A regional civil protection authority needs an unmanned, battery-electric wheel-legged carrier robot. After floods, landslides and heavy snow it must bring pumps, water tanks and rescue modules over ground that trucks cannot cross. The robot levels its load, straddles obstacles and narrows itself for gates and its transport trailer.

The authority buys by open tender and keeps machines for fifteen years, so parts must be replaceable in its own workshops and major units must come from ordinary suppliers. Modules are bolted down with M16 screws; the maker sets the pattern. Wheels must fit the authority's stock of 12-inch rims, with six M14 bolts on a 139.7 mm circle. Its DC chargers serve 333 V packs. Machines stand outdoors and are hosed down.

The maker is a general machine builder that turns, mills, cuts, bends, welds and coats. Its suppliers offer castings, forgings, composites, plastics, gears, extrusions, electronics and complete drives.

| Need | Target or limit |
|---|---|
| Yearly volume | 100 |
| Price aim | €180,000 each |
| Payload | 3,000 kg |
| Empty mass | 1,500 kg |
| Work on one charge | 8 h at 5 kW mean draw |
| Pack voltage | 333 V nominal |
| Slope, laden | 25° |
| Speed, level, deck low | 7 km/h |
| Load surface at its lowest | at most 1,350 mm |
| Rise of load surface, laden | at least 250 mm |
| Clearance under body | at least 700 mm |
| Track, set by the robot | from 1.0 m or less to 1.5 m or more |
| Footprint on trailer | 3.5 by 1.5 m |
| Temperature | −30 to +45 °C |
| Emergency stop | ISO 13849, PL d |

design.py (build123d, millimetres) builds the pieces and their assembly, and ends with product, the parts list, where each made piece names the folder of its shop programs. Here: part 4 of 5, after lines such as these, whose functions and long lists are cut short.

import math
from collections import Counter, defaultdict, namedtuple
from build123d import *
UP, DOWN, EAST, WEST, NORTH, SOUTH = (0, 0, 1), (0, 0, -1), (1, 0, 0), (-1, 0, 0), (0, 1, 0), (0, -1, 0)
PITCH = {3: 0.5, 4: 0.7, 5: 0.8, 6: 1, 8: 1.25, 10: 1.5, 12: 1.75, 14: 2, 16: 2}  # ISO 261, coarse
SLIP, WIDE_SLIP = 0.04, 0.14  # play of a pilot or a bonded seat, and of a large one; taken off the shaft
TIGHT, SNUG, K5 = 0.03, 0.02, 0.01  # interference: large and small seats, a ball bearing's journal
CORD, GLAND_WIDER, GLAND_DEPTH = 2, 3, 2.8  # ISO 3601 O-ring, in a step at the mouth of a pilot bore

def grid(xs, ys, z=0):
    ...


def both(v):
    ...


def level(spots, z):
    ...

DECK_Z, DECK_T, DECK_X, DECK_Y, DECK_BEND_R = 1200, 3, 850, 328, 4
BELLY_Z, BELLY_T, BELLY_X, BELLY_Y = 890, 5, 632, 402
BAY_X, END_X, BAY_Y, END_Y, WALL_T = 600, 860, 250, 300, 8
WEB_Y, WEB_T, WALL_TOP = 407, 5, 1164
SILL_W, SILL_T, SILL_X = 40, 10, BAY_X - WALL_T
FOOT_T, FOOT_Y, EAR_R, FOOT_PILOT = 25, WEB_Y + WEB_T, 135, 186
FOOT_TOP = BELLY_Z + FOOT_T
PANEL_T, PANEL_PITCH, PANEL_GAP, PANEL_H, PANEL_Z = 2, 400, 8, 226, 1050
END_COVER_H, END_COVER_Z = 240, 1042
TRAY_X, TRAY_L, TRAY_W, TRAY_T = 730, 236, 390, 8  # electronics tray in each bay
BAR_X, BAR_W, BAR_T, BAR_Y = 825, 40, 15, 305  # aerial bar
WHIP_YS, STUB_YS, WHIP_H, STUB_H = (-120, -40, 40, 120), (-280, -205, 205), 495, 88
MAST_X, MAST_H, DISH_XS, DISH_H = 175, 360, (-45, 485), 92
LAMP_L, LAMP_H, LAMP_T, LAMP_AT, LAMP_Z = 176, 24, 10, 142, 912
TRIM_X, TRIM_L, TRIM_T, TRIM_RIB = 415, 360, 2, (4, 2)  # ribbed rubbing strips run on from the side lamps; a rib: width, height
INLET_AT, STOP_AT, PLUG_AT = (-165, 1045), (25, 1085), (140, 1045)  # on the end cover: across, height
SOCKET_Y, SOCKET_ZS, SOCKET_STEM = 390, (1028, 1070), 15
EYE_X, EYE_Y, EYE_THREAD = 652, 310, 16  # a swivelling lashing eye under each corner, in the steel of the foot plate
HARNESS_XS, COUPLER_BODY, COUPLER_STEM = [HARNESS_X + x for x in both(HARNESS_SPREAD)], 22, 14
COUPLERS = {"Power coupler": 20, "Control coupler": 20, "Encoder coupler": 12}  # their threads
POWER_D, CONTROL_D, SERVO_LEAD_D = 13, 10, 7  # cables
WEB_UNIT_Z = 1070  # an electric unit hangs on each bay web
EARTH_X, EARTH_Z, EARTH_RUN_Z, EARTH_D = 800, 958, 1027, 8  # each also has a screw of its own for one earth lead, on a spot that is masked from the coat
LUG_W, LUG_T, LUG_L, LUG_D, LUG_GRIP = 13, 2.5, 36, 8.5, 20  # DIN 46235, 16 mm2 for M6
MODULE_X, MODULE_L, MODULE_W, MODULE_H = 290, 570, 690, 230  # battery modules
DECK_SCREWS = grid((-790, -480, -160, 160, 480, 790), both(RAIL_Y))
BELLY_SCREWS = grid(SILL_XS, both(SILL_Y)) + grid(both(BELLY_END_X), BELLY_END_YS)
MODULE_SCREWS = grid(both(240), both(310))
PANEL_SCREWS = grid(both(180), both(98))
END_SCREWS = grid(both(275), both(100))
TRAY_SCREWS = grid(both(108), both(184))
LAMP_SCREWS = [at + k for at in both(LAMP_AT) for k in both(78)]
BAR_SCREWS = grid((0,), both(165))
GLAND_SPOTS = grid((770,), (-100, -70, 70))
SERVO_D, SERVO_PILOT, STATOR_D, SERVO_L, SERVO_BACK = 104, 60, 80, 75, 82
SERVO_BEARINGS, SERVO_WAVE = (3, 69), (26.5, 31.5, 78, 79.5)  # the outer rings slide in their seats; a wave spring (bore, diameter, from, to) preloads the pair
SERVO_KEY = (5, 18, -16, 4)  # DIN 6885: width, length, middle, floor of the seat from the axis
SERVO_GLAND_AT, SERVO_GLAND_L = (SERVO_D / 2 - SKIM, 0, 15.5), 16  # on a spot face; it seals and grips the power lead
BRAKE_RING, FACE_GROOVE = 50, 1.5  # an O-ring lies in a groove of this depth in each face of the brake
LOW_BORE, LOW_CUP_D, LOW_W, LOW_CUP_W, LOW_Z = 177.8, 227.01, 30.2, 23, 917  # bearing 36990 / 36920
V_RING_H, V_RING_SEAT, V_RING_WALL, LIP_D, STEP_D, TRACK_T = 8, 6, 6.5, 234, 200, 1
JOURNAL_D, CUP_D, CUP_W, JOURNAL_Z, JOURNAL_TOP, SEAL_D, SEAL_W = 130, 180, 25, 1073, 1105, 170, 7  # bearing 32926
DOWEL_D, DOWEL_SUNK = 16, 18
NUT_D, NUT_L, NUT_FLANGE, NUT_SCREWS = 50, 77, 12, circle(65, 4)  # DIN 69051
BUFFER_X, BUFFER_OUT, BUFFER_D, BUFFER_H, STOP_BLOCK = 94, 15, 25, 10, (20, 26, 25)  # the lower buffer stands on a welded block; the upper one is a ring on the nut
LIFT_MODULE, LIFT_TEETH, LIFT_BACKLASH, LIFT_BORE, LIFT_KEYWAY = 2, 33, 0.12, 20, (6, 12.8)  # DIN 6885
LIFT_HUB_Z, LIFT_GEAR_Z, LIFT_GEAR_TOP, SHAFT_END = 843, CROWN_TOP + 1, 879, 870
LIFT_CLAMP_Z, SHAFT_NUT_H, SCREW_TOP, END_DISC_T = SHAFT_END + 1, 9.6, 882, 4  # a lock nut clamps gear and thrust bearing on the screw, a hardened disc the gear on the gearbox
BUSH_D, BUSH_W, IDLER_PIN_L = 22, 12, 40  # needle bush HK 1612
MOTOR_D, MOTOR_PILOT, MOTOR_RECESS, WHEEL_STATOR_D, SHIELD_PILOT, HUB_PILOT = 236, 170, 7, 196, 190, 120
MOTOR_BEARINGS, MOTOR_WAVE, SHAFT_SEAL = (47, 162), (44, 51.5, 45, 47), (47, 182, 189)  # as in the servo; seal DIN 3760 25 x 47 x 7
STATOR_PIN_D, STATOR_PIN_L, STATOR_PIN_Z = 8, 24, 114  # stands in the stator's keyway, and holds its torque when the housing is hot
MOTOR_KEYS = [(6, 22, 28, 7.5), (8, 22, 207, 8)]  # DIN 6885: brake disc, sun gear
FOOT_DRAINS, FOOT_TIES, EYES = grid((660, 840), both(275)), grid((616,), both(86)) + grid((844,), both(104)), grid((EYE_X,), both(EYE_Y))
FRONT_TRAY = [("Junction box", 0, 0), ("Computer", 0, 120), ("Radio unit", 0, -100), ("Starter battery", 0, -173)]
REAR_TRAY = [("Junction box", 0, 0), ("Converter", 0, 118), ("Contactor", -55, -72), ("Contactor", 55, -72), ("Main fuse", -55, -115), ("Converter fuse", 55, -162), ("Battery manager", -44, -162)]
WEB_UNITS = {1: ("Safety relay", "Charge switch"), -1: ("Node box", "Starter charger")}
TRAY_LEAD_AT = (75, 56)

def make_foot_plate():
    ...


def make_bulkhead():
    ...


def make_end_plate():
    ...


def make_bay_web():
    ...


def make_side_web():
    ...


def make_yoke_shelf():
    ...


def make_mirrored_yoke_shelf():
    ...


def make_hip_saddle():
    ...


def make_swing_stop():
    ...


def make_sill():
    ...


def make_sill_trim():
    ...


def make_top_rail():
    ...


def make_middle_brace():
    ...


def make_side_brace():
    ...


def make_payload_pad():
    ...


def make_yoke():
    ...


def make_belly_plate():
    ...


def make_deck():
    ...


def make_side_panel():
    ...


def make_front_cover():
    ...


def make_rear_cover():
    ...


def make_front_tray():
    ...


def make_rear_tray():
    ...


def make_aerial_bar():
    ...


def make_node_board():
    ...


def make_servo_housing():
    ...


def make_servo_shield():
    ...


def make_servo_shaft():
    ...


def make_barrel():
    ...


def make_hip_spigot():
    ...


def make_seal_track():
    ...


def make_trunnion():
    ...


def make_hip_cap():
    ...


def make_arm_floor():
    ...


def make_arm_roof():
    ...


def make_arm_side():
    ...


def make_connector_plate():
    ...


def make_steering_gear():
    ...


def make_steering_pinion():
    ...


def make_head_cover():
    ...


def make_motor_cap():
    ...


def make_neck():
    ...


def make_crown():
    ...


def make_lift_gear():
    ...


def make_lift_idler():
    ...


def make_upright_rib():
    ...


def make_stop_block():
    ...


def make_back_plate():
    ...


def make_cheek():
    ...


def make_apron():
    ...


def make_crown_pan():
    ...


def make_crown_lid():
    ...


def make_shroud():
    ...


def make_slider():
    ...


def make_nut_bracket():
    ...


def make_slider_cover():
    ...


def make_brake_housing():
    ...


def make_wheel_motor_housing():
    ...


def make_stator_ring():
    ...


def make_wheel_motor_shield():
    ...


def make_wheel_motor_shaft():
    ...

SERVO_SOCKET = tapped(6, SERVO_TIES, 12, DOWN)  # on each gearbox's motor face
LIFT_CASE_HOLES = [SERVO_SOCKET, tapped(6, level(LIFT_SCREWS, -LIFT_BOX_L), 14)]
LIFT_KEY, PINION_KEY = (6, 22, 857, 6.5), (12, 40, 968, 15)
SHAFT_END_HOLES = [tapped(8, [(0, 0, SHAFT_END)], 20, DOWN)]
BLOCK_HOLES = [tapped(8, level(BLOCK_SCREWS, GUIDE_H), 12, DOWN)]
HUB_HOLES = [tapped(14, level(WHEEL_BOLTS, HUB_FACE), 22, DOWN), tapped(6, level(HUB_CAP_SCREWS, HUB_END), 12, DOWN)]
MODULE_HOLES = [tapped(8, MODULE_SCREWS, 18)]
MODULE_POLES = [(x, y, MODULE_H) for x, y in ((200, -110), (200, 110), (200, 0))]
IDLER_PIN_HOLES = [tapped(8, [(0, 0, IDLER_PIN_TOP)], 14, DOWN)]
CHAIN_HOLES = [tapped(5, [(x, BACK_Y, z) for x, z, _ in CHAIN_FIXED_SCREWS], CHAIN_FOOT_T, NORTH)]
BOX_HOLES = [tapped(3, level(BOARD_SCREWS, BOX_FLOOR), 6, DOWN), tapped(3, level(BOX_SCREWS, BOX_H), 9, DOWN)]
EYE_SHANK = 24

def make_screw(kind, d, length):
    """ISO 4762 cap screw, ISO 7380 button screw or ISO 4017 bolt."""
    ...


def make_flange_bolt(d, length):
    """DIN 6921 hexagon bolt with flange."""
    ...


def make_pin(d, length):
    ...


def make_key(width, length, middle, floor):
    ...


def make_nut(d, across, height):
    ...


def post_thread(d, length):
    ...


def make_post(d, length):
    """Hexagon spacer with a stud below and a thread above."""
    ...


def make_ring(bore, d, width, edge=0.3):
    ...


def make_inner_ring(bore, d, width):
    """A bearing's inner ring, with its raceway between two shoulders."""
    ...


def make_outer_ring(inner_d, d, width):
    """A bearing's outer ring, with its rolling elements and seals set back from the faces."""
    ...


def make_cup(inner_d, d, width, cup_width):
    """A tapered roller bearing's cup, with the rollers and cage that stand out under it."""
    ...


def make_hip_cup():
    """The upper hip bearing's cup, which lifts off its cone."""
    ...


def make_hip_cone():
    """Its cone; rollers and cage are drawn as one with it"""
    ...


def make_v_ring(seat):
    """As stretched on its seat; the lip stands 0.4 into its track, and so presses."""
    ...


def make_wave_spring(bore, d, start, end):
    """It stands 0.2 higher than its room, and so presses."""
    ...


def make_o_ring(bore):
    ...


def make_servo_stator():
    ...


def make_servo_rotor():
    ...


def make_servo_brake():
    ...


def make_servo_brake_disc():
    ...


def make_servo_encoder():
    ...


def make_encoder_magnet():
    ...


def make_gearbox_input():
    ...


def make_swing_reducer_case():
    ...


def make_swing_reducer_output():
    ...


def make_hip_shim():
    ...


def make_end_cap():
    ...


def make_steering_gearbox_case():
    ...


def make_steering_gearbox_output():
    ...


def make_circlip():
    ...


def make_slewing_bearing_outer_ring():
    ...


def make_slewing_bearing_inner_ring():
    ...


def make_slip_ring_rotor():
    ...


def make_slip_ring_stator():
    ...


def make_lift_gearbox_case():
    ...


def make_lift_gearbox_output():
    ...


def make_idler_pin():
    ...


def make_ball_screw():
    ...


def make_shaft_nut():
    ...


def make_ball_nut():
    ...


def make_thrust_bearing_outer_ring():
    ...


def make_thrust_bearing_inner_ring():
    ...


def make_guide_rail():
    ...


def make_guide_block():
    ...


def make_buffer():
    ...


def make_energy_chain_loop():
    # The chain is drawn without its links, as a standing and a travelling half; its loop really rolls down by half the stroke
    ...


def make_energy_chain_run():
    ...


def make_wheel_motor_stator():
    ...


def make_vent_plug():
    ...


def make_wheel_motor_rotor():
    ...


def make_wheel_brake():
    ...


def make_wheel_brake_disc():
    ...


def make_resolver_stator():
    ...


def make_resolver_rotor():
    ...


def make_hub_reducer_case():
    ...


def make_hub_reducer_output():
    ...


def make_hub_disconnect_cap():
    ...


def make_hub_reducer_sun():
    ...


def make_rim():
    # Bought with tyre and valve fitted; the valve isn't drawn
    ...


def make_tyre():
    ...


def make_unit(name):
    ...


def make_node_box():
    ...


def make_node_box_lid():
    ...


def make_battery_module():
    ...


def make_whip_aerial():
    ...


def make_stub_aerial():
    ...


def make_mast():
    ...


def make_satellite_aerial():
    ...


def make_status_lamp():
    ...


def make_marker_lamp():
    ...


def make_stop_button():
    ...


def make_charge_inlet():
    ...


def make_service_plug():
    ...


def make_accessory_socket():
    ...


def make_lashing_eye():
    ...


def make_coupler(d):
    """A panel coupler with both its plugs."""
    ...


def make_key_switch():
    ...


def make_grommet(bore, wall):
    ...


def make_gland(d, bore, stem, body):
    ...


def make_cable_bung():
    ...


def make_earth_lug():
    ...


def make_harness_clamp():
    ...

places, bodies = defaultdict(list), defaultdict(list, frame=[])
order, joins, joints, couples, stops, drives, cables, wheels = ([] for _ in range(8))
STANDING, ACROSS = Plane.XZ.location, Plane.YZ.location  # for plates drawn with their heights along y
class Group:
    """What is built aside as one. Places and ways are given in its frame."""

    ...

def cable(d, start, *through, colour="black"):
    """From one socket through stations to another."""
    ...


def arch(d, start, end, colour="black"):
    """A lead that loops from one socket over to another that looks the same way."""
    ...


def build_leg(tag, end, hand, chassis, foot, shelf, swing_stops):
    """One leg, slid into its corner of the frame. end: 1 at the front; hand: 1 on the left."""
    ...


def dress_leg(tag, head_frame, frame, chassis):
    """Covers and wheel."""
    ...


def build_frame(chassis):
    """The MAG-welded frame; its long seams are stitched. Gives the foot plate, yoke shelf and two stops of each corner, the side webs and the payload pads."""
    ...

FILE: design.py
def build_bay(end, units, chassis):
    """A tray of electrics, the end cover with its controls, and the lamps and sockets of that half. Gives their sockets by name."""
    half, name = chassis.at(ENDS[end]), "Front" if end > 0 else "Rear"
    rack = Group(f"{name} tray", "frame", half.frame * Pos(TRAY_X, 0, FOOT_TOP + TRAY_T))
    rack.put("Grommet", Pos(*TRAY_LEAD_AT, -TRAY_T), snap=[rack.put(f"{name} tray", Pos(0, 0, -TRAY_T))])
    sockets = defaultdict(list)
    for unit, x, y in units:
        sockets[unit] += rack.at(Pos(x, y)).electric(unit)
    if end < 0:
        sockets["Brake chopper"] = rack.at(Pos(0, 0, -TRAY_T) * Rot(180, 0, 0)).electric("Brake chopper")
    for s in both(1):
        web = half.at(Plane((EARTH_X, s * (BAY_Y - WALL_T), EARTH_Z), UP, (0, -s, 0)).location)
        for piece, z in (("Earth lug", 0), ("Hex screw M6x12", LUG_T)):
            web.step([web.copy(piece, Pos(0, 0, z))], UP, 60, (300, 0, 0))
        sockets["Earth"].append([half.station((EARTH_X, s * (BAY_Y - 45), EARTH_RUN_Z), (0, s, 0)), web.station((LUG_L, 0, LUG_D / 2), EAST)])
    half.take(rack, (0, 0, 320))
    half.screws("Button screw M6x16", [(TRAY_X + x, y, FOOT_TOP + TRAY_T) for x, y, _ in TRAY_SCREWS])
    for s, unit in zip(both(1), WEB_UNITS[end]):
        sockets[unit] = half.at(Plane((TRAY_X, s * (BAY_Y - WALL_T), WEB_UNIT_Z), (s, 0, 0), (0, -s, 0)).location).electric(unit, (0, 200, 0))

    cover = Group(f"{name} cover", "frame", half.frame * Pos(END_X + WALL_T + PANEL_T, 0) * ACROSS)
    cover.put(f"{name} cover", Pos(0, END_COVER_Z, -PANEL_T))
    controls = [("Charge inlet", 63, INLET_AT, 36), ("Service plug", 32, PLUG_AT, 36)] if end > 0 else [("Key switch", 22, PLUG_AT, 40)]
    for piece, thread, at, depth in [("Stop button", 22, STOP_AT, 40), *controls]:
        cover.put(piece, Pos(*at))
        cover.screws(f"Lock nut M{thread}", [(*at, -PANEL_T)], DOWN, 60)
        sockets[piece] = [cover.station((at[0] + x, at[1] + y, -depth), DOWN) for x, y in ((-7, 0), (7, 0), (0, 7), (0, -18))]
    half.take(cover, (80, 0, 0))
    half.screws("Button screw M6x10", [(END_X + WALL_T + PANEL_T, y, END_COVER_Z + z) for y, z, _ in END_SCREWS], EAST)
    for s in both(1):
        half.unit([("Accessory socket", Plane((BAY_X, s * SOCKET_Y, z), (0, s, 0), EAST).location) for z in SOCKET_ZS], EAST, 30)
        half.screws("Lock nut M16", [(SILL_X, s * SOCKET_Y, z) for z in SOCKET_ZS], WEST, beyond=(0, -s * 120, -220))

    box = sockets["Junction box"]
    cable(EARTH_D, box[4], half.station((EARTH_X, 15, EARTH_RUN_Z), NORTH), *sockets["Earth"][1], colour="green")
    nose, flank = half.at(Pos(END_X + WALL_T, 0, BELLY_Z + FOOT_T / 2) * ACROSS), half.at(Pos(0, -WEB_Y - WEB_T, LAMP_Z) * STANDING)
    for wall in (nose, flank):
        wall.unit([("Marker lamp", Pos(x, 0)) for x in both(LAMP_AT)], travel=20)
        wall.screws("Cap screw M4x16", grid(LAMP_SCREWS, (0,), LAMP_T), travel=20)
    for s in both(1):
        x, y = TRAY_LEAD_AT
        cable(3, box[9], rack.station((x - 7, y - 16, 90), (1, 2, 0)), rack.station((x, y + 2 * s, 50), DOWN), rack.station((x, y + 2 * s, -12), DOWN),
              rack.station((x, y + 14 * s, -24), (0, s, 0)), rack.station((x, s * (LAMP_AT - 18), -34), (0, s, 0)),
              rack.station((x + 20, s * LAMP_AT, -35), EAST), rack.station((x + 58, s * LAMP_AT, -42), EAST), nose.station((s * LAMP_AT, -LAMP_H / 2, LAMP_T / 2), SOUTH))
        way_out = [half.station((BAY_X, s * 150, 1135), WEST), half.station((540, s * 280, 1134), (0, s, 0))]
        for z in SOCKET_ZS:
            cable(4, box[5 * (s > 0)], *way_out, half.station((540, s * 372, 1105), DOWN), half.station((BAY_X - SOCKET_STEM, s * SOCKET_Y, z), WEST))
        cable(3, box[0], half.station((BAY_X, -142, 1130), WEST), half.station((480, -280, 1130), (-1, -1, 0)), half.station((360, -375, 1110), (-1, 0, -0.5)),
              half.station((s * LAMP_AT, -372, 950), DOWN), flank.station((s * LAMP_AT, 0, 0), DOWN))
    return sockets


def build_deck(chassis, radio):
    """The deck with its aerials, and their leads to the radio unit."""
    deck = Group("deck", "frame", Pos(0, 0, DECK_Z))
    deck.put("Deck", Pos(0, 0, -DECK_T))
    deck.put("Aerial bar", Pos(BAR_X, 0))
    deck.screws("Button screw M6x16", [(BAR_X, y, -DECK_T) for _, y, _ in BAR_SCREWS], DOWN)
    deck.screws("Whip aerial", grid((BAR_X,), WHIP_YS, BAR_T))
    deck.screws("Stub aerial", grid((BAR_X,), STUB_YS, BAR_T))
    deck.put("Mast", Pos(MAST_X, 0))
    deck.screws("Satellite aerial", grid(DISH_XS, (0,)))
    deck.screws("Nut M8", grid((MAST_X, *DISH_XS), (0,), -DECK_T), DOWN)
    deck.screws("Cable gland M12", GLAND_SPOTS)
    deck.screws("Lock nut M12", level(GLAND_SPOTS, -DECK_T), DOWN)
    chassis.take(deck, (0, 0, 100))
    chassis.screws("Button screw M6x10", level(DECK_SCREWS, DECK_Z))
    for y, socket in zip(WHIP_YS, radio[8:]):
        cable(4, deck.station((BAR_X, y, BAR_T - 12), DOWN), deck.station((BAR_X, y, -15), DOWN), deck.station((770, y / 2 - 50, -120), (-0.3, -0.3, -1)), socket)
    runs = [[deck.station((x + 23, 0, 6), EAST), deck.station((x + 170, -45 - 25 * k, 2.5), (1, -0.15, 0))] for k, x in enumerate((DISH_XS[0], MAST_X, DISH_XS[1]))]
    runs += [[deck.station((BAR_X - 7, y, BAR_T + 8), WEST), deck.station((660, y * 0.75, 2.5), (0, -y, 0))] for y in STUB_YS]
    for k, run in enumerate((runs[3], runs[4], runs[1], runs[2], runs[0], runs[5])):
        x, y, _ = Vector(GLAND_SPOTS[k // 2]) + Vector(0, 3.6 * (k % 2) - 1.8)
        cable(3.5, *run, deck.station((x - 75, y, 2.5), EAST), deck.station((x - 14, y, 34), EAST), deck.station((x, y, 18), DOWN), deck.station((x, y, -15), DOWN), radio[k])


ENDS = {1: Location(), -1: Rot(0, 0, 180)}
LEGS = {"front right": (1, -1), "front left": (1, 1), "rear right": (-1, -1), "rear left": (-1, 1)}


def build_robot():
    chassis = Group("chassis", "frame")
    corners, side_webs, pads = build_frame(chassis)
    bays = {1: build_bay(1, FRONT_TRAY, chassis), -1: build_bay(-1, REAR_TRAY, chassis)}
    frames = {}
    for tag, (end, hand) in LEGS.items():
        *frames[tag], sockets = build_leg(tag, end, hand, chassis, *corners[end, hand])
        for (d, socket, colour), outlet in zip(sockets, bays[end]["Junction box"][5 * (end * hand > 0) + 2:]):
            cable(d, outlet, socket, colour=colour)

    pack = Group("battery", "frame", Pos(0, 0, BELLY_Z))
    pack.put("Belly plate", Pos(0, 0, -BELLY_T))
    poles = {}
    for end, half in ENDS.items():
        module = pack.at(half * Pos(MODULE_X, 0))
        module.put("Battery module")
        module.screws("Flange bolt M8x20", level(MODULE_SCREWS, -BELLY_T), DOWN)  # 25 N m
        poles[end] = {way: [module.station((x + 20 * way[0], y, z + 18), way) for x, y, z in MODULE_POLES] for way in (EAST, WEST)}
    chassis.take(pack, (0, 0, -280))
    # 75 N m. The joint's faces and the flanges' seats are masked from the coat; polyurethane seals the seam afterwards.
    chassis.screws("Flange bolt M10x20", level(BELLY_SCREWS, BELLY_Z - BELLY_T), DOWN)
    for half, web in zip(ENDS.values(), side_webs):
        chassis.at(half).unit([("Lashing eye", Plane(spot, EAST, DOWN).location) for spot in level(EYES, BELLY_Z)], DOWN, 40)
        for x in both(TRIM_X):
            chassis.at(half).put("Sill trim", Pos(x, -WEB_Y - WEB_T, LAMP_Z) * STANDING, SOUTH, 20, glue=[web])  # on elastic adhesive, which lets the aluminium grow
        for k in (-1, 0, 1):
            wall = chassis.at(half * Pos(k * PANEL_PITCH, -WEB_Y - WEB_T, PANEL_Z) * STANDING)
            wall.put("Side panel", travel=30)
            wall.screws("Button screw M6x10", level(PANEL_SCREWS, PANEL_T), travel=20)
    front, rear = bays[1], bays[-1]
    for tag in LEGS:
        dress_leg(tag, *frames[tag], chassis)
    build_deck(chassis, front["Radio unit"])
    order.extend(chassis.steps)

    def over_battery(y, z, *xs):
        return [chassis.station((x, y, z), WEST) for x in xs]

    def over_tray(*spots):
        return [chassis.at(ENDS[-1]).station((TRAY_X + x, y, FOOT_TOP + 105), NORTH) for x, y in spots]

    cable(12, front["Service plug"][1], *over_battery(110, 1138, BAY_X + 20), poles[1][EAST][1], colour="orange")
    cable(12, front["Service plug"][0], *over_battery(70, 1138, BAY_X + 20, 0), poles[-1][WEST][0], colour="orange")
    cable(12, poles[-1][EAST][1], *over_battery(-110, 1138, -BAY_X), rear["Main fuse"][0], colour="orange")
    cable(12, poles[1][WEST][0], *over_battery(-70, 1138, 0, -BAY_X), rear["Contactor"][4], colour="orange")
    for start, end in ((rear["Main fuse"][1], rear["Contactor"][0]), (rear["Contactor"][1], rear["Junction box"][6]), (rear["Contactor"][3], rear["Junction box"][9])):
        arch(12, start, end, "orange")
    for start, end in ((rear["Main fuse"][1], rear["Converter fuse"][0]), (rear["Contactor"][4], rear["Converter"][0])):
        arch(5, start, end, "orange")
    cable(5, rear["Converter fuse"][1], *over_tray((75, -110), (-50, 75)), rear["Converter"][0], colour="orange")
    cable(4, rear["Key switch"][0], rear["Battery manager"][3])
    cable(4, rear["Battery manager"][3], *over_tray((-10, -115), (10, 75)), rear["Converter"][2])
    arch(POWER_D, rear["Junction box"][4], rear["Brake chopper"][0], "orange")
    arch(POWER_D, rear["Converter"][1], rear["Junction box"][6])
    for start, end in ((front["Junction box"][6], front["Computer"][0]), (front["Computer"][1], front["Radio unit"][7])):
        arch(4, start, end)
    node, relay, charger, switch = rear["Node box"], front["Safety relay"], rear["Starter charger"], front["Charge switch"]
    for start, end in ((node[2], rear["Contactor"][2]), (node[2], rear["Contactor"][5]), (node[0], rear["Junction box"][1]), (node[0], rear["Battery manager"][2])):
        cable(4, start, end)
    for y, a, b, colour in ((-40, 0, 5, "orange"), (40, 5, 0, "black")):
        cable(18, front["Junction box"][a], *over_battery(y, 1138, BAY_X, -BAY_X), rear["Junction box"][b], colour=colour)
    for pole, inlet, outlet, y, battery_side in zip(front["Charge inlet"], switch[2::3], switch[1::3], (56, 74), (rear["Contactor"][0], rear["Contactor"][4])):
        cable(12, pole, inlet, colour="orange")
        cable(12, outlet, *over_battery(y, 1160, BAY_X, -BAY_X), battery_side, colour="orange")
    cable(5, front["Charge inlet"][2], switch[3])  # pilot, plug contact, lock and CAN
    cable(EARTH_D, front["Charge inlet"][3], *front["Earth"][0], colour="green")
    cable(EARTH_D, rear["Battery manager"][2], *rear["Earth"][0], colour="green")
    cable(5, switch[0], relay[3])
    cable(7, front["Starter battery"][0], *over_battery(-90, 1160, BAY_X, -BAY_X), rear["Key switch"][1])
    cable(7, rear["Key switch"][0], charger[1])
    cable(7, charger[0], rear["Junction box"][6])
    cable(4, poles[1][WEST][2], *over_battery(26, 1160, 0, -BAY_X), rear["Battery manager"][0])
    cable(4, poles[-1][EAST][2], *over_battery(0, 1138, -BAY_X), rear["Battery manager"][1])
    cable(5, relay[0], front["Stop button"][0])
    cable(5, relay[1], front["Radio unit"][6])
    cable(CONTROL_D, relay[2], front["Junction box"][1])
    for socket, y, end in zip(relay[5:], (0, -26, -58), (node[0], rear["Stop button"][0], rear["Key switch"][2])):
        cable(5, socket, *over_battery(y, 1160, BAY_X, -BAY_X), end)
    return pads


def female(patterns):
    return [{"male": False, "d": h.d, "pitch": h.pitch, "from": list(spot), "to": list(Vector(spot) + Vector(h.way) * h.depth)} for h in patterns for spot in h.spots]


def thread(d, length, pitch=None, male=True):
    return [{"male": male, "d": d, "pitch": pitch or PITCH[d], "from": [0, 0, 0], "to": [0, 0, -length if male else length]}]


def made(material, finish, *names):
    return {name: {"folder": name.lower().replace(" ", "_"), "material": material, "finish": finish} for name in names}


def bought(what, finish, grams, material="steel", flexible=False, **threads):
    """A bought part or unit: the grams of each of its pieces; threads lists those of its first, second and third piece."""
    return {name: {"bought": what, "finish": finish, "material": material, "grams": g, **({"flexible": True} if flexible else {}), **({"threads": threads[key]} if key in threads else {})}
            for (name, g), key in zip(grams.items(), ("first", "second", "third"))}


def fits(**sizes):
    """The round faces that hold each ISO 286 size, by a spot on their skin or on a bore's axis."""
    return {"general": "ISO 2768-mK", "features": [{"at": list(spot), "size": size, "ra": 1.6} for size, spots in sizes.items() for spot in spots]}


def journals(piece, *diameters):
    """A spot on each outer step of a turned piece that has one of these nominal diameters."""
    return [(d / 2, 0, (start + end) / 2) for d, start, end in piece[0] if any(abs(d - size) < 0.2 for size in diameters)]


def bores(piece, *diameters):
    """The same on its inner steps."""
    return journals(piece[::-1], *diameters)


def every_leg(**moves):
    return {f"{tag} {axis}": value for tag in LEGS for axis, value in moves.items()}


def copies(name, piece):
    return [place * piece for place in places[name]]


DARK, GREY, BLACK = "#26282d paint", "#5b606a plastic", "#1e1f23 plastic"
WHEEL = "wheel: lugged tyre 24 x 8-12, 12 ply, fitted on a steel rim 12 x 6.5, 6 x 139.7"
STANDARD = {"Cap": "ISO4762", "Button": "ISO7380", "Hex": "ISO4017"}

if __name__ == "__main__":
    payload_pads = build_robot()
    assembly = Compound(children=[
        *copies("Foot plate", make_foot_plate()),  # Foot plate
        *copies("Bulkhead", make_bulkhead()),  # Bulkhead
        *copies("End plate", make_end_plate()),  # End plate
        *copies("Bay web", make_bay_web()),  # Bay web
        *copies("Yoke shelf", make_yoke_shelf()),  # Yoke shelf
        *copies("Mirrored yoke shelf", make_mirrored_yoke_shelf()),  # Mirrored yoke shelf
        *copies("Hip saddle", make_hip_saddle()),  # Hip saddle
        *copies("Swing stop", make_swing_stop()),  # Swing stop
        *copies("Side web", make_side_web()),  # Side web
        *copies("Sill", make_sill()),  # Sill
        *copies("Top rail", make_top_rail()),  # Top rail
        *copies("Payload pad", make_payload_pad()),  # Payload pad
        *copies("Side brace", make_side_brace()),  # Side brace
        *copies("Middle brace", make_middle_brace()),  # Middle brace
        *copies("Front tray", make_front_tray()),  # Front tray
        *copies("Grommet", make_grommet(8, TRAY_T)),  # Grommet
        *copies("Earth lug", make_earth_lug()),  # Earth lug
        *copies("Junction box", make_unit("Junction box")),  # Junction box
        *copies("Computer", make_unit("Computer")),  # Computer
        *copies("Radio unit", make_unit("Radio unit")),  # Radio unit
        *copies("Starter battery", make_unit("Starter battery")),  # Starter battery
        *copies("Front cover", make_front_cover()),  # Front cover
        *copies("Stop button", make_stop_button()),  # Stop button
        *copies("Charge inlet", make_charge_inlet()),  # Charge inlet
        *copies("Service plug", make_service_plug()),  # Service plug
        *copies("Accessory socket", make_accessory_socket()),  # Accessory socket
        *copies("Marker lamp", make_marker_lamp()),  # Marker lamp
        *copies("Rear tray", make_rear_tray()),  # Rear tray
        *copies("Converter", make_unit("Converter")),  # Converter
        *copies("Contactor", make_unit("Contactor")),  # Contactor
        *copies("Main fuse", make_unit("Main fuse")),  # Main fuse
        *copies("Converter fuse", make_unit("Converter fuse")),  # Converter fuse
        *copies("Battery manager", make_unit("Battery manager")),  # Battery manager
        *copies("Node board", make_node_board()),  # Node board
        *copies("Node box", make_node_box()),  # Node box
        *copies("Node box lid", make_node_box_lid()),  # Node box lid
        *copies("Safety relay", make_unit("Safety relay")),  # Safety relay
        *copies("Charge switch", make_unit("Charge switch")),  # Charge switch
        *copies("Starter charger", make_unit("Starter charger")),  # Starter charger
        *copies("Brake chopper", make_unit("Brake chopper")),  # Brake chopper
        *copies("Rear cover", make_rear_cover()),  # Rear cover
        *copies("Key switch", make_key_switch()),  # Key switch
        *copies("Barrel", make_barrel()),  # Barrel
        *copies("Arm floor", make_arm_floor()),  # Arm floor
        *copies("Arm side", make_arm_side()),  # Arm side
        *copies("Arm roof", make_arm_roof()),  # Arm roof
        *copies("Trunnion", make_trunnion()),  # Trunnion
        *copies("Swing reducer case", make_swing_reducer_case()),  # Swing reducer case
        *copies("Swing reducer output", make_swing_reducer_output()),  # Swing reducer output
        *copies("Swing reducer input", make_gearbox_input()),  # Swing reducer input
        *copies("Servo housing", make_servo_housing()),  # Servo housing
        *copies("Bearing 6002 outer ring", make_outer_ring(20.4, 32, 9)),  # Bearing 6002 outer ring
        *copies("Bearing 6002 inner ring", make_inner_ring(15, 20.4, 9)),  # Bearing 6002 inner ring
        *copies("Servo stator", make_servo_stator()),  # Servo stator
        *copies("Servo shaft", make_servo_shaft()),  # Servo shaft
        *copies("Servo rotor", make_servo_rotor()),  # Servo rotor
        *copies("Servo shield", make_servo_shield()),  # Servo shield
        *copies("Servo wave spring", make_wave_spring(*SERVO_WAVE)),  # Servo wave spring
        *copies("Servo brake", make_servo_brake()),  # Servo brake
        *copies("Servo brake disc", make_servo_brake_disc()),  # Servo brake disc
        *copies("Servo encoder", make_servo_encoder()),  # Servo encoder
        *copies("Encoder magnet", make_encoder_magnet()),  # Encoder magnet
        *copies("Servo key", make_key(*SERVO_KEY)),  # Servo key
        *copies("Servo gland", make_gland(12, SERVO_LEAD_D, 8, SERVO_GLAND_L)),  # Servo gland
        *copies("O-ring 50", make_o_ring(BRAKE_RING)),  # O-ring 50
        *copies("O-ring 60", make_o_ring(SERVO_PILOT)),  # O-ring 60
        *copies("O-ring 80", make_o_ring(STATOR_D)),  # O-ring 80
        *copies("Arm drive", make_unit("Arm drive")),  # Arm drive
        *copies("Crown", make_crown()),  # Crown
        *copies("Back plate", make_back_plate()),  # Back plate
        *copies("Cheek", make_cheek()),  # Cheek
        *copies("Upright rib", make_upright_rib()),  # Upright rib
        *copies("Stop block", make_stop_block()),  # Stop block
        *copies("Cable bung", make_cable_bung()),  # Cable bung
        *copies("Guide rail", make_guide_rail()),  # Guide rail
        *copies("Guide block", make_guide_block()),  # Guide block
        *copies("Lift buffer", make_buffer()),  # Lift buffer
        *copies("Thrust bearing outer ring", make_thrust_bearing_outer_ring()),  # Thrust bearing outer ring
        *copies("Thrust bearing inner ring", make_thrust_bearing_inner_ring()),  # Thrust bearing inner ring
        *copies("Lift gearbox case", make_lift_gearbox_case()),  # Lift gearbox case
        *copies("Lift gearbox output", make_lift_gearbox_output()),  # Lift gearbox output
        *copies("Lift gearbox input", make_gearbox_input()),  # Lift gearbox input
        *copies("Wheel inverter", make_unit("Wheel inverter")),  # Wheel inverter
        *copies("Lift drive", make_unit("Lift drive")),  # Lift drive
        *copies("Slider", make_slider()),  # Slider
        *copies("Nut bracket", make_nut_bracket()),  # Nut bracket
        *copies("Ball nut", make_ball_nut()),  # Ball nut
        *copies("Ball screw", make_ball_screw()),  # Ball screw
        *copies("Buffer ring", make_ring(40, NUT_D, BUFFER_H)),  # Buffer ring
        *copies("Energy chain loop", make_energy_chain_loop()),  # Energy chain loop
        *copies("Energy chain run", make_energy_chain_run()),  # Energy chain run
        *copies("Brake housing", make_brake_housing()),  # Brake housing
        *copies("Bearing 6205 outer ring", make_outer_ring(33.6, 52, 15)),  # Bearing 6205 outer ring
        *copies("Bearing 6205 inner ring", make_inner_ring(25, 33.6, 15)),  # Bearing 6205 inner ring
        *copies("Wheel motor housing", make_wheel_motor_housing()),  # Wheel motor housing
        *copies("Wheel motor stator", make_wheel_motor_stator()),  # Wheel motor stator
        *copies("Wheel motor shaft", make_wheel_motor_shaft()),  # Wheel motor shaft
        *copies("Wheel motor rotor", make_wheel_motor_rotor()),  # Wheel motor rotor
        *copies("Wheel motor shield", make_wheel_motor_shield()),  # Wheel motor shield
        *copies("Wheel motor wave spring", make_wave_spring(*MOTOR_WAVE)),  # Wheel motor wave spring
        *copies("Stator pin", make_pin(STATOR_PIN_D - SLIP / 2, STATOR_PIN_L)),  # Stator pin
        *copies("Stator ring", make_stator_ring()),  # Stator ring
        *copies("Shaft seal", make_ring(24.8, SHAFT_SEAL[0] + 0.3, 7)),  # Shaft seal
        *copies("Vent plug", make_vent_plug()),  # Vent plug
        *copies("O-ring 120", make_o_ring(HUB_PILOT)),  # O-ring 120
        *copies("O-ring 170", make_o_ring(MOTOR_PILOT)),  # O-ring 170
        *copies("O-ring 190", make_o_ring(SHIELD_PILOT)),  # O-ring 190
        *copies("O-ring 196", make_o_ring(WHEEL_STATOR_D)),  # O-ring 196
        *copies("Sun key", make_key(*MOTOR_KEYS[1])),  # Sun key
        *copies("Hub reducer case", make_hub_reducer_case()),  # Hub reducer case
        *copies("Hub reducer output", make_hub_reducer_output()),  # Hub reducer output
        *copies("Hub reducer sun", make_hub_reducer_sun()),  # Hub reducer sun
        *copies("Hub disconnect cap", make_hub_disconnect_cap()),  # Hub disconnect cap
        *copies("Brake key", make_key(*MOTOR_KEYS[0])),  # Brake key
        *copies("Wheel brake", make_wheel_brake()),  # Wheel brake
        *copies("Wheel brake disc", make_wheel_brake_disc()),  # Wheel brake disc
        *copies("Resolver stator", make_resolver_stator()),  # Resolver stator
        *copies("Resolver rotor", make_resolver_rotor()),  # Resolver rotor
        *copies("Lift key", make_key(*LIFT_KEY)),  # Lift key
        *copies("Lift gear", make_lift_gear()),  # Lift gear
        *copies("Lift idler", make_lift_idler()),  # Lift idler
        *copies("Idler pin", make_idler_pin()),  # Idler pin
        *copies("Needle bush", make_ring(DOWEL_D + 0.06, BUSH_D, BUSH_W)),  # Needle bush
        *copies("Thrust washer", make_ring(DOWEL_D + 0.1, 29, 1, 0)),  # Thrust washer
        *copies("End washer", make_ring(8.4, 24, 2, 0)),  # End washer
        *copies("End disc", make_ring(8.4, 30, END_DISC_T)),  # End disc
        *copies("Shaft nut", make_shaft_nut()),  # Shaft nut
        *copies("Neck", make_neck()),  # Neck
        *copies("Harness clamp", make_harness_clamp()),  # Harness clamp
        *copies("Slip ring stator", make_slip_ring_stator()),  # Slip ring stator
        *copies("Slip ring rotor", make_slip_ring_rotor()),  # Slip ring rotor
        *copies("Connector plate", make_connector_plate()),  # Connector plate
        *copies("Power coupler", make_coupler(COUPLERS["Power coupler"])),  # Power coupler
        *copies("Control coupler", make_coupler(COUPLERS["Control coupler"])),  # Control coupler
        *copies("Encoder coupler", make_coupler(COUPLERS["Encoder coupler"])),  # Encoder coupler
        *copies("Slewing bearing outer ring", make_slewing_bearing_outer_ring()),  # Slewing bearing outer ring
        *copies("Slewing bearing inner ring", make_slewing_bearing_inner_ring()),  # Slewing bearing inner ring
        *copies("Steering gear", make_steering_gear()),  # Steering gear
        *copies("Steering gearbox case", make_steering_gearbox_case()),  # Steering gearbox case
        *copies("Steering gearbox output", make_steering_gearbox_output()),  # Steering gearbox output
        *copies("Steering gearbox input", make_gearbox_input()),  # Steering gearbox input
        *copies("Pinion key", make_key(*PINION_KEY)),  # Pinion key
        *copies("Steering pinion", make_steering_pinion()),  # Steering pinion
        *copies("Circlip", make_circlip()),  # Circlip
        *copies("Hip shim", make_hip_shim()),  # Hip shim
        *copies("Hip spigot", make_hip_spigot()),  # Hip spigot
        *copies("Spigot cap", make_end_cap()),  # Spigot cap
        *copies("Seal track", make_seal_track()),  # Seal track
        *copies("Hip V-ring", make_v_ring(LIP_D)),  # Hip V-ring
        *copies("Trunnion V-ring", make_v_ring(STEP_D)),  # Trunnion V-ring
        *copies("Bearing 36990 outer ring", make_cup(198, LOW_CUP_D, LOW_W, LOW_CUP_W)),  # Bearing 36990 outer ring
        *copies("Bearing 36990 inner ring", make_inner_ring(LOW_BORE, 198, LOW_W)),  # Bearing 36990 inner ring
        *copies("Bearing 32926 outer ring", make_hip_cup()),  # Bearing 32926 outer ring
        *copies("Bearing 32926 inner ring", make_hip_cone()),  # Bearing 32926 inner ring
        *copies("Yoke", make_yoke()),  # Yoke
        *copies("Yoke dowel", make_pin(DOWEL_D + SNUG, 50)),  # Yoke dowel
        *copies("Hip seal", make_ring(150, SEAL_D + 0.4, SEAL_W)),  # Hip seal
        *copies("Hip cap", make_hip_cap()),  # Hip cap
        *copies("Hip grommet", make_grommet(4, 3)),  # Hip grommet
        *copies("Belly plate", make_belly_plate()),  # Belly plate
        *copies("Lashing eye", make_lashing_eye()),  # Lashing eye
        *copies("Battery module", make_battery_module()),  # Battery module
        *copies("Side panel", make_side_panel()),  # Side panel
        *copies("Sill trim", make_sill_trim()),  # Sill trim
        *copies("Slider cover", make_slider_cover()),  # Slider cover
        *copies("Shroud", make_shroud()),  # Shroud
        *copies("Crown lid", make_crown_lid()),  # Crown lid
        *copies("Apron", make_apron()),  # Apron
        *copies("Crown pan", make_crown_pan()),  # Crown pan
        *copies("Head cover", make_head_cover()),  # Head cover
        *copies("Motor cap", make_motor_cap()),  # Motor cap
        *copies("Cable gland M12", make_gland(12, 8, 8, 16)),  # Cable gland M12
        *copies("Status lamp", make_status_lamp()),  # Status lamp
        *copies("Rim", make_rim()),  # Rim
        *copies("Tyre", make_tyre()),  # Tyre
        *copies("Deck", make_deck()),  # Deck
        *copies("Aerial bar", make_aerial_bar()),  # Aerial bar
        *copies("Whip aerial", make_whip_aerial()),  # Whip aerial
        *copies("Stub aerial", make_stub_aerial()),  # Stub aerial
        *copies("Mast", make_mast()),  # Mast
        *copies("Satellite aerial", make_satellite_aerial()),  # Satellite aerial
        *copies("Nut M8", make_nut(8, 13, 6.8)),  # Nut M8
        *copies("Button screw M6x10", make_screw("Button", 6, 10)),  # Button screw M6x10
        *copies("Button screw M6x16", make_screw("Button", 6, 16)),  # Button screw M6x16
        *copies("Button screw M8x12", make_screw("Button", 8, 12)),  # Button screw M8x12
        *copies("Button screw M8x25", make_screw("Button", 8, 25)),  # Button screw M8x25
        *copies("Cap screw M3x6", make_screw("Cap", 3, 6)),  # Cap screw M3x6
        *copies("Cap screw M3x10", make_screw("Cap", 3, 10)),  # Cap screw M3x10
        *copies("Cap screw M4x16", make_screw("Cap", 4, 16)),  # Cap screw M4x16
        *copies("Cap screw M4x30", make_screw("Cap", 4, 30)),  # Cap screw M4x30
        *copies("Cap screw M4x35", make_screw("Cap", 4, 35)),  # Cap screw M4x35
        *copies("Cap screw M5x10", make_screw("Cap", 5, 10)),  # Cap screw M5x10
        *copies("Cap screw M5x20", make_screw("Cap", 5, 20)),  # Cap screw M5x20
        *copies("Cap screw M6x25", make_screw("Cap", 6, 25)),  # Cap screw M6x25
        *copies("Cap screw M6x50", make_screw("Cap", 6, 50)),  # Cap screw M6x50
        *copies("Cap screw M6x60", make_screw("Cap", 6, 60)),  # Cap screw M6x60
        *copies("Cap screw M6x90", make_screw("Cap", 6, 90)),  # Cap screw M6x90
        *copies("Cap screw M8x20", make_screw("Cap", 8, 20)),  # Cap screw M8x20
        *copies("Cap screw M8x25", make_screw("Cap", 8, 25)),  # Cap screw M8x25
        *copies("Cap screw M8x35", make_screw("Cap", 8, 35)),  # Cap screw M8x35
        *copies("Cap screw M8x60", make_screw("Cap", 8, 60)),  # Cap screw M8x60
        *copies("Cap screw M10x20", make_screw("Cap", 10, 20)),  # Cap screw M10x20
        *copies("Cap screw M10x35", make_screw("Cap", 10, 35)),  # Cap screw M10x35

        *copies("Cap screw M10x45", make_screw("Cap", 10, 45)),  # Cap screw M10x45
        *copies("Cap screw M10x55", make_screw("Cap", 10, 55)),  # Cap screw M10x55
        *copies("Cap screw M10x90", make_screw("Cap", 10, 90)),  # Cap screw M10x90
        *copies("Cap screw M12x120", make_screw("Cap", 12, 120)),  # Cap screw M12x120
        *copies("Cap screw M16x70", make_screw("Cap", 16, 70)),  # Cap screw M16x70
        *copies("Flange bolt M8x20", make_flange_bolt(8, 20)),  # Flange bolt M8x20
        *copies("Flange bolt M10x20", make_flange_bolt(10, 20)),  # Flange bolt M10x20
        *copies("Hex screw M6x12", make_screw("Hex", 6, 12)),  # Hex screw M6x12
        *copies("Hex screw M14x25", make_screw("Hex", 14, 25)),  # Hex screw M14x25
        *copies("Lock nut M12", make_nut(12, 17, 5)),  # Lock nut M12
        *copies("Lock nut M16", make_nut(16, 22, 5)),  # Lock nut M16
        *copies("Lock nut M20", make_nut(20, 26, 5)),  # Lock nut M20
        *copies("Lock nut M22", make_nut(22, 28, 5)),  # Lock nut M22
        *copies("Lock nut M32", make_nut(32, 41, 5)),  # Lock nut M32
        *copies("Lock nut M63", make_nut(63, 72, 5)),  # Lock nut M63
        *copies("Post M3x8", make_post(3, 8)),  # Post M3x8
        *copies("Post M6x25", make_post(6, 25)),  # Post M6x25
        *copies("Post M6x23", make_post(6, 23)),  # Post M6x23
        *copies("Post M6x110", make_post(6, 110)),  # Post M6x110
    ])

    product = {
        "name": "Wheel-legged heavy payload robot",
        "yearly": 100,
        "pieces": {
            **made("structural steel S355", DARK, "Foot plate", "Bulkhead", "End plate", "Bay web", "Side web", "Yoke shelf", "Mirrored yoke shelf", "Sill", "Top rail", "Middle brace", "Side brace", "Payload pad", "Yoke",
                   "Barrel", "Trunnion", "Arm floor", "Arm roof", "Arm side", "Stop block", "Nut bracket", "Hip saddle", "Swing stop", "Hip spigot", "Connector plate"),
            **made("structural steel S690QL", DARK, "Crown", "Back plate", "Cheek", "Upright rib"),
            **made("aluminium 5052-H32", DARK, "Belly plate", "Side panel", "Front cover", "Rear cover", "Apron"),
            **made("aluminium 5052-H32", "#6c717b paint", "Deck"),
            **made("aluminium 5052-H32", "aluminium", "Front tray", "Rear tray"),
            **made("aluminium 6061-T6", "black anodised", "Aerial bar", "Neck", "Servo housing", "Servo shield", "Brake housing", "Wheel motor housing", "Wheel motor shield"),
            **made("aluminium 6061-T6", "aluminium", "Hip cap", "Stator ring"),
            **made("aluminium 6063-T6", "aluminium", "Sill trim"),
            **made("stainless steel 304", "stainless steel", "Seal track"),
            **made("aluminium 7075-T6", "black anodised", "Slider"),
            **made("alloy steel 42CrMo4", "steel", "Servo shaft", "Wheel motor shaft", "Steering gear", "Steering pinion", "Lift gear", "Lift idler"),
            **made("ASA", GREY, "Head cover", "Shroud", "Slider cover"),
            **made("ASA", BLACK, "Crown lid", "Motor cap", "Crown pan"),
            **made("FR4", "green plastic", "Node board"),
            # Cap screws are class 12.9, the others 10.9.
            **{name: {"bought": f"{STANDARD[name.split()[0]]} {name.split()[2]}", "lock": "nylon patch DIN 267-28"} for name in places if name.split()[0] in STANDARD},
            **{f"Flange bolt M{d}x20": {"bought": f"hexagon flange bolt DIN 6921 M{d} x 20, class 10.9, zinc flake", "finish": "zinc steel", "material": "steel",
                                        "lock": "nylon patch DIN 267-28", "threads": thread(d, 20)} for d in (8, 10)},
            **{f"Post M{d}x{n}": {"bought": f"hexagon spacer, male-female, M{d} x {n}", "finish": "zinc steel", "material": "steel", "threads": thread(d, d + 2) + female([post_thread(d, n)])}
               for d, n in ((3, 8), (6, 23), (6, 25), (6, 110))},
            **{f"Lock nut M{d}": {"bought": f"panel lock nut M{d} x 1.5", "finish": BLACK, "material": "PA6", "threads": thread(d, 5, 1.5, male=False)} for d in (12, 16, 20, 22, 32, 63)},
            **{f"Bearing {size} {ring} ring": {"bought": f"BEARING {size}"} for size in (6002, 6205) for ring in ("inner", "outer")},  # 2RS, clearance C3, grease for -40 C
            **{name: {"bought": f"ORING {name.split()[1]}x{CORD}"} for name in places if name.startswith("O-ring")},  # NBR for -40 C
            **{name: {"bought": f"parallel key DIN 6885 A {size}", "finish": "steel", "material": "steel C45"}
               for name, size in (("Servo key", "5x5x18"), ("Lift key", "6x6x22"), ("Brake key", "6x6x22"), ("Sun key", "8x7x22"), ("Pinion key", "12x8x40"))},
            "Nut M8": {"bought": "ISO4032 M8"},
            **bought("hardened dowel ISO 8735 16 m6 x 50, with a thread for the puller", "steel", {"Yoke dowel": 75}),
            **bought("hardened dowel ISO 8735 16 m6 x 40", "steel", {"Idler pin": 55}, first=female(IDLER_PIN_HOLES)),
            **bought("dowel ISO 2338 8 h8 x 24", "steel", {"Stator pin": 9}),
            **bought("needle roller bearing HK 1612, 16 x 22 x 12", "steel", {"Needle bush": 12}),
            **bought("thrust washer AS 1629, 16 x 29 x 1", "steel", {"Thrust washer": 4}),
            **bought("wave spring washer for a 32 bearing, 80 N", "steel", {"Servo wave spring": 1}, "spring steel", flexible=True),
            **bought("wave spring washer for a 52 bearing, 200 N", "steel", {"Wheel motor wave spring": 2}, "spring steel", flexible=True),
            **bought("laminated flange shim 187 x 236", "stainless steel", {"Hip shim": 120}, "stainless steel 304"),
            **bought("cable grommet 8 x 12", "black rubber", {"Grommet": 1}, "rubber EPDM"),
            **bought("cable grommet 4 x 12", "black rubber", {"Hip grommet": 1}, "rubber EPDM"),
            **bought("slit sealing bung for a 25 hole, for three cables of 6 and two of 5", "black rubber", {"Cable bung": 5}, "rubber EPDM"),
            **bought("tinned compression cable lug DIN 46235, 16 mm2, M6", "nickel", {"Earth lug": 12}, "copper"),
            **bought("P-clip for a cable of 13", BLACK, {"Harness clamp": 3}, "PA6"),
            **bought("energy chain 20 x 36, R 48, with end brackets", BLACK, {"Energy chain loop": 120, "Energy chain run": 120}, "PA6-GF30", first=female(CHAIN_HOLES)),
            **bought("sealed slip ring on its own bearings: 2 x 500 V 40 A, earth, 6 x 24 V 10 A, CAN", "aluminium", {"Slip ring stator": 700, "Slip ring rotor": 800}, "aluminium"),
            **bought("swivel eye bolt M16, grade 10: WLL 1.5 t and lashing capacity 30 kN in any direction", "zinc steel", {"Lashing eye": 300}, first=thread(EYE_THREAD, EYE_SHANK)),
            "End washer": {"bought": "washer ISO 7093 M8", "finish": "zinc steel", "material": "steel"},
            "Circlip": {"bought": "circlip DIN 471 40 x 1.75", "finish": "blackened steel", "material": "spring steel", "flexible": True},
            **bought("frameless servo motor 80 x 40, 330 V 1 kW, 3.2 N m at 3000 rpm", "copper", {"Servo stator": 950, "Servo rotor": 460}),
            **bought("enclosed spring-applied brake 24 V 11 W, 6 N m, IP65", "blackened steel", {"Servo brake": 520, "Servo brake disc": 60}),
            **bought("absolute multiturn encoder, 17 bit, in a closed cap, IP67", BLACK, {"Servo encoder": 55, "Encoder magnet": 15}, "aluminium"),
            **bought("cycloidal reducer with planetary input stage 1500:1, 222 across, 4200 N m in cyclic duty, 8400 momentary, sealed, with splined output", "steel",
                     {"Swing reducer case": 10500, "Swing reducer output": 11000, "Swing reducer input": 65}, first=female([SERVO_SOCKET])),
            **bought("cycloidal gearbox with planetary input stage 180:1, 150 across, 500 N m rated, 1250 in cyclic duty, sealed", "steel",
                     {"Steering gearbox case": 6500, "Steering gearbox output": 3400, "Steering gearbox input": 65}, first=female([SERVO_SOCKET])),
            **bought("planetary gearbox, two stages 16:1, 80 N m", "steel", {"Lift gearbox case": 1900, "Lift gearbox output": 700, "Lift gearbox input": 65}, first=female(LIFT_CASE_HOLES), second=female(SHAFT_END_HOLES)),
            **bought("planetary hub reducer 54:1, 3000 N m, with tapered roller bearings, face seal and towing disconnect", DARK, {"Hub reducer case": 11000, "Hub reducer output": 9500, "Hub reducer sun": 200}, second=female(HUB_HOLES)),
            **bought("reversible disconnect cap, sold with the wheel hub", DARK, {"Hub disconnect cap": 80}),
            **bought("tapered roller bearing 32926, 130 x 180 x 32, with grease shield", "steel", {"Bearing 32926 outer ring": 650, "Bearing 32926 inner ring": 1650}),
            **bought("tapered roller bearing 36990 / 36920, 177.8 x 227 x 30, with grease shield", "steel", {"Bearing 36990 outer ring": 1100, "Bearing 36990 inner ring": 1900}),
            **bought("sealed three-row roller slewing bearing 120 x 260 x 40, static tilting moment 24 kN m", "blackened steel", {"Slewing bearing outer ring": 7000, "Slewing bearing inner ring": 4500}),
            **bought("flanged axial angular contact bearing 25 x 76 x 24, sealed", "steel", {"Thrust bearing outer ring": 480, "Thrust bearing inner ring": 180}),
            **bought("ball screw 32 x 10 with DIN 69051 nut and machined end", "steel", {"Ball screw": 2430, "Ball nut": 830},
                     first=[{"male": True, "d": LIFT_BORE, "pitch": 1, "from": [0, 0, SCREW_TOP], "to": [0, 0, SHAFT_END - 1]}]),
            **bought("self-locking slotted bearing nut GUK M20 x 1", "zinc steel", {"Shaft nut": 26}, first=thread(LIFT_BORE, SHAFT_NUT_H, 1, male=False)),
            **bought("shaft end washer 8.4 x 30 x 4, hardened to 45 HRC", "blackened steel", {"End disc": 20}),
            **bought("roller profile rail size 30, 600 long, with two sealed blocks", "blackened steel", {"Guide rail": 2640, "Guide block": 880}, second=female(BLOCK_HOLES)),
            **bought("shaft seal 150 x 170 x 7", "black rubber", {"Hip seal": 60}, "rubber NBR"),
            **bought("V-ring seal VL-220, free bore 198, for shafts of 210 to 235", "black rubber", {"Hip V-ring": 30}, "rubber NBR"),
            **bought("V-ring seal VL-200, free bore 180, for shafts of 190 to 210", "black rubber", {"Trunnion V-ring": 27}, "rubber NBR"),
            **bought("sealing end cap 130 x 7, rubber on a steel cup", "black rubber", {"Spigot cap": 100}, "rubber NBR"),
            **bought("shaft seal DIN 3760 25 x 47 x 7", "black rubber", {"Shaft seal": 14}, "rubber NBR"),
            **bought("membrane vent M8, IP67", "stainless steel", {"Vent plug": 8}, "stainless steel 304", first=thread(8, 10)),
            **bought("buffer ring 40 x 50 x 10, hard polyurethane", "black rubber", {"Buffer ring": 9}, "TPU"),
            **bought("stop buffer 25 x 10, hard polyurethane on a steel foot, M8", "black rubber", {"Lift buffer": 18}, first=thread(8, 10)),
            **bought("frameless traction motor 196 x 78, 330 V 6 kW, 60 N m, to 4100 rpm, with two thermistors", "copper", {"Wheel motor stator": 8200, "Wheel motor rotor": 6800}),
            **bought("spring-applied parking brake 24 V 30 W, 80 N m", "blackened steel", {"Wheel brake": 3300, "Wheel brake disc": 400}),
            **bought("resolver, size 21, with centring flange", "steel", {"Resolver stator": 220, "Resolver rotor": 50}),
            **bought(WHEEL, DARK, {"Rim": 7200}),
            **bought(WHEEL, "black rubber", {"Tyre": 11500}, "rubber NR"),
            **bought("LFP battery module 166 V 150 Ah, heated, with cell protection and thermistors", "aluminium", {"Battery module": 181000}, "aluminium", first=female(MODULE_HOLES)),
            **bought("two-axis servo drive 330 V 2 x 10 A peak, CAN, with safe torque off, brake and lamp outputs", "aluminium", {"Arm drive": 520}, "aluminium"),
            **bought("servo drive 330 V 10 A peak, CAN, with safe torque off and brake output", "aluminium", {"Lift drive": 450}, "aluminium"),
            **bought("traction inverter 330 V 60 A peak, CAN, with safe torque off and resolver input", "aluminium", {"Wheel inverter": 1400}, "aluminium"),
            **bought("fused junction box for 330 V, two 24 V rails and CAN, with an earth bar", BLACK, {"Junction box": 1100}, "PA6-GF30 V0"),
            **bought("isolated DC converter 330 V to 24 V 600 W, self-starting, with an enable input for a dry contact", "aluminium", {"Converter": 1500}, "aluminium"),
            **bought("safety relay 24 V, PL d: four two-channel inputs, delayed outputs 5 x 6 A, CAN", "yellow plastic", {"Safety relay": 450}, "PA6-GF30 V0"),
            **bought("DC charge controller with a contactor 500 V 100 A in each pole, plug contact, lock output and CAN", BLACK, {"Charge switch": 750}, "PA6-GF30 V0"),
            **bought("LFP charger 24 V to 28.4 V 2 A, with a one-way 23 V 10 A standby output that ends after 2 minutes", "aluminium", {"Starter charger": 300}, "aluminium"),
            **bought("brake chopper 380 V with resistor and thermostat, 1 kW, 20 kW for 2 s", "aluminium", {"Brake chopper": 1700}, "aluminium"),
            **bought("flanged enclosure 108 x 84 x 39, IP67", GREY, {"Node box": 150}, "PC V0", first=female(BOX_HOLES)),
            **bought("clear enclosure lid 108 x 84 with gasket and three sealed M12 sockets", "clear", {"Node box lid": 70}, "PC V0"),
            **bought("contactor 450 V 200 A, coil 24 V, with precharge", BLACK, {"Contactor": 430}, "PA6-GF30 V0"),
            **bought("fuse 500 V 160 A in a guarded holder", "orange plastic", {"Main fuse": 220}, "PA6-GF30 V0"),
            **bought("fuse 500 V DC 6 A in a guarded holder", "orange plastic", {"Converter fuse": 60}, "PA6-GF30 V0"),
            **bought("battery manager with insulation monitor and a latching low-cell contact", BLACK, {"Battery manager": 180}, "ABS V0"),
            **bought("LFP battery 24 V 4 Ah, heated, with cell protection, thermistor and 10 A fuse", BLACK, {"Starter battery": 950}, "ABS V0"),
            **bought("key switch 22 mm, four poles, 24 V 10 A", BLACK, {"Key switch": 70}, "PA6", first=thread(22, 40, 1.5)),
            **bought("navigation computer 24 V 60 W with inertial unit", "aluminium", {"Computer": 1900}, "aluminium"),
            **bought("radio modem, radio stop with two break contacts and RTK receiver, 24 V 15 W", "aluminium", {"Radio unit": 700}, "aluminium"),
            **bought("whip aerial 495, M10 base", BLACK, {"Whip aerial": 70}, "PA6", first=thread(10, 12)),
            **bought("stub aerial, M10 base", BLACK, {"Stub aerial": 35}, "PA6", first=thread(10, 12)),
            **bought("UHF mast aerial 360, M8 stud", BLACK, {"Mast": 240}, "PA6", first=thread(8, 14)),
            **bought("GNSS aerial on a stalk, M8 stud", "#a9adb5 plastic", {"Satellite aerial": 260}, "ASA", first=thread(8, 14)),
            **bought("LED dome lamp 24 V 2 W, M16 stem", "white plastic", {"Status lamp": 60}, "PC", first=thread(16, 14, 1.5)),
            **bought("LED marker lamp 24 V 2 W", "white plastic", {"Marker lamp": 50}, "PC"),
            **bought("emergency stop button 22 mm, two break contacts", "#8a1c18 plastic", {"Stop button": 60}, "PA6", first=thread(22, 40, 1.5)),
            **bought("DC charge inlet 500 V 80 A with lid, earth and pilot contacts and plug lock", BLACK, {"Charge inlet": 380}, "PA6-GF30 V0", first=thread(63, 36, 1.5)),
            **bought("battery service disconnect 500 V 200 A", "#8b8f97 plastic", {"Service plug": 210}, "PA6-GF30 V0", first=thread(32, 36, 1.5)),
            **bought("capped elbow socket for 24 V and CAN, M16 stem", "stainless steel", {"Accessory socket": 55}, "stainless steel 304", first=thread(16, SOCKET_STEM, 1.5)),
            **bought("cable gland M12 with an insert for one or two leads", BLACK, {"Cable gland M12": 5}, "PA6", first=thread(12, 8, 1.5)),
            **bought("EMC cable gland M12, IP68, with strain relief for a lead of 7", "nickel", {"Servo gland": 15}, "brass", first=thread(12, 8, 1.5)),
            **bought("sealed, touch-proof panel coupler 500 V 40 A with both plugs, M20", BLACK, {"Power coupler": 45}, "PA6-GF30 V0", first=thread(20, COUPLER_STEM, 1.5)),
            **bought("sealed panel coupler, 12 poles, 24 V 10 A, with both plugs, M20", BLACK, {"Control coupler": 35}, "PA6", first=thread(20, COUPLER_STEM, 1.5)),
            **bought("sealed panel coupler, 8 poles, with both plugs, M12", BLACK, {"Encoder coupler": 15}, "PA6", first=thread(12, COUPLER_STEM, 1.5)),
        },
        "bodies": bodies, "joins": joins, "joints": joints, "couples": couples, "stops": stops, "drives": drives,
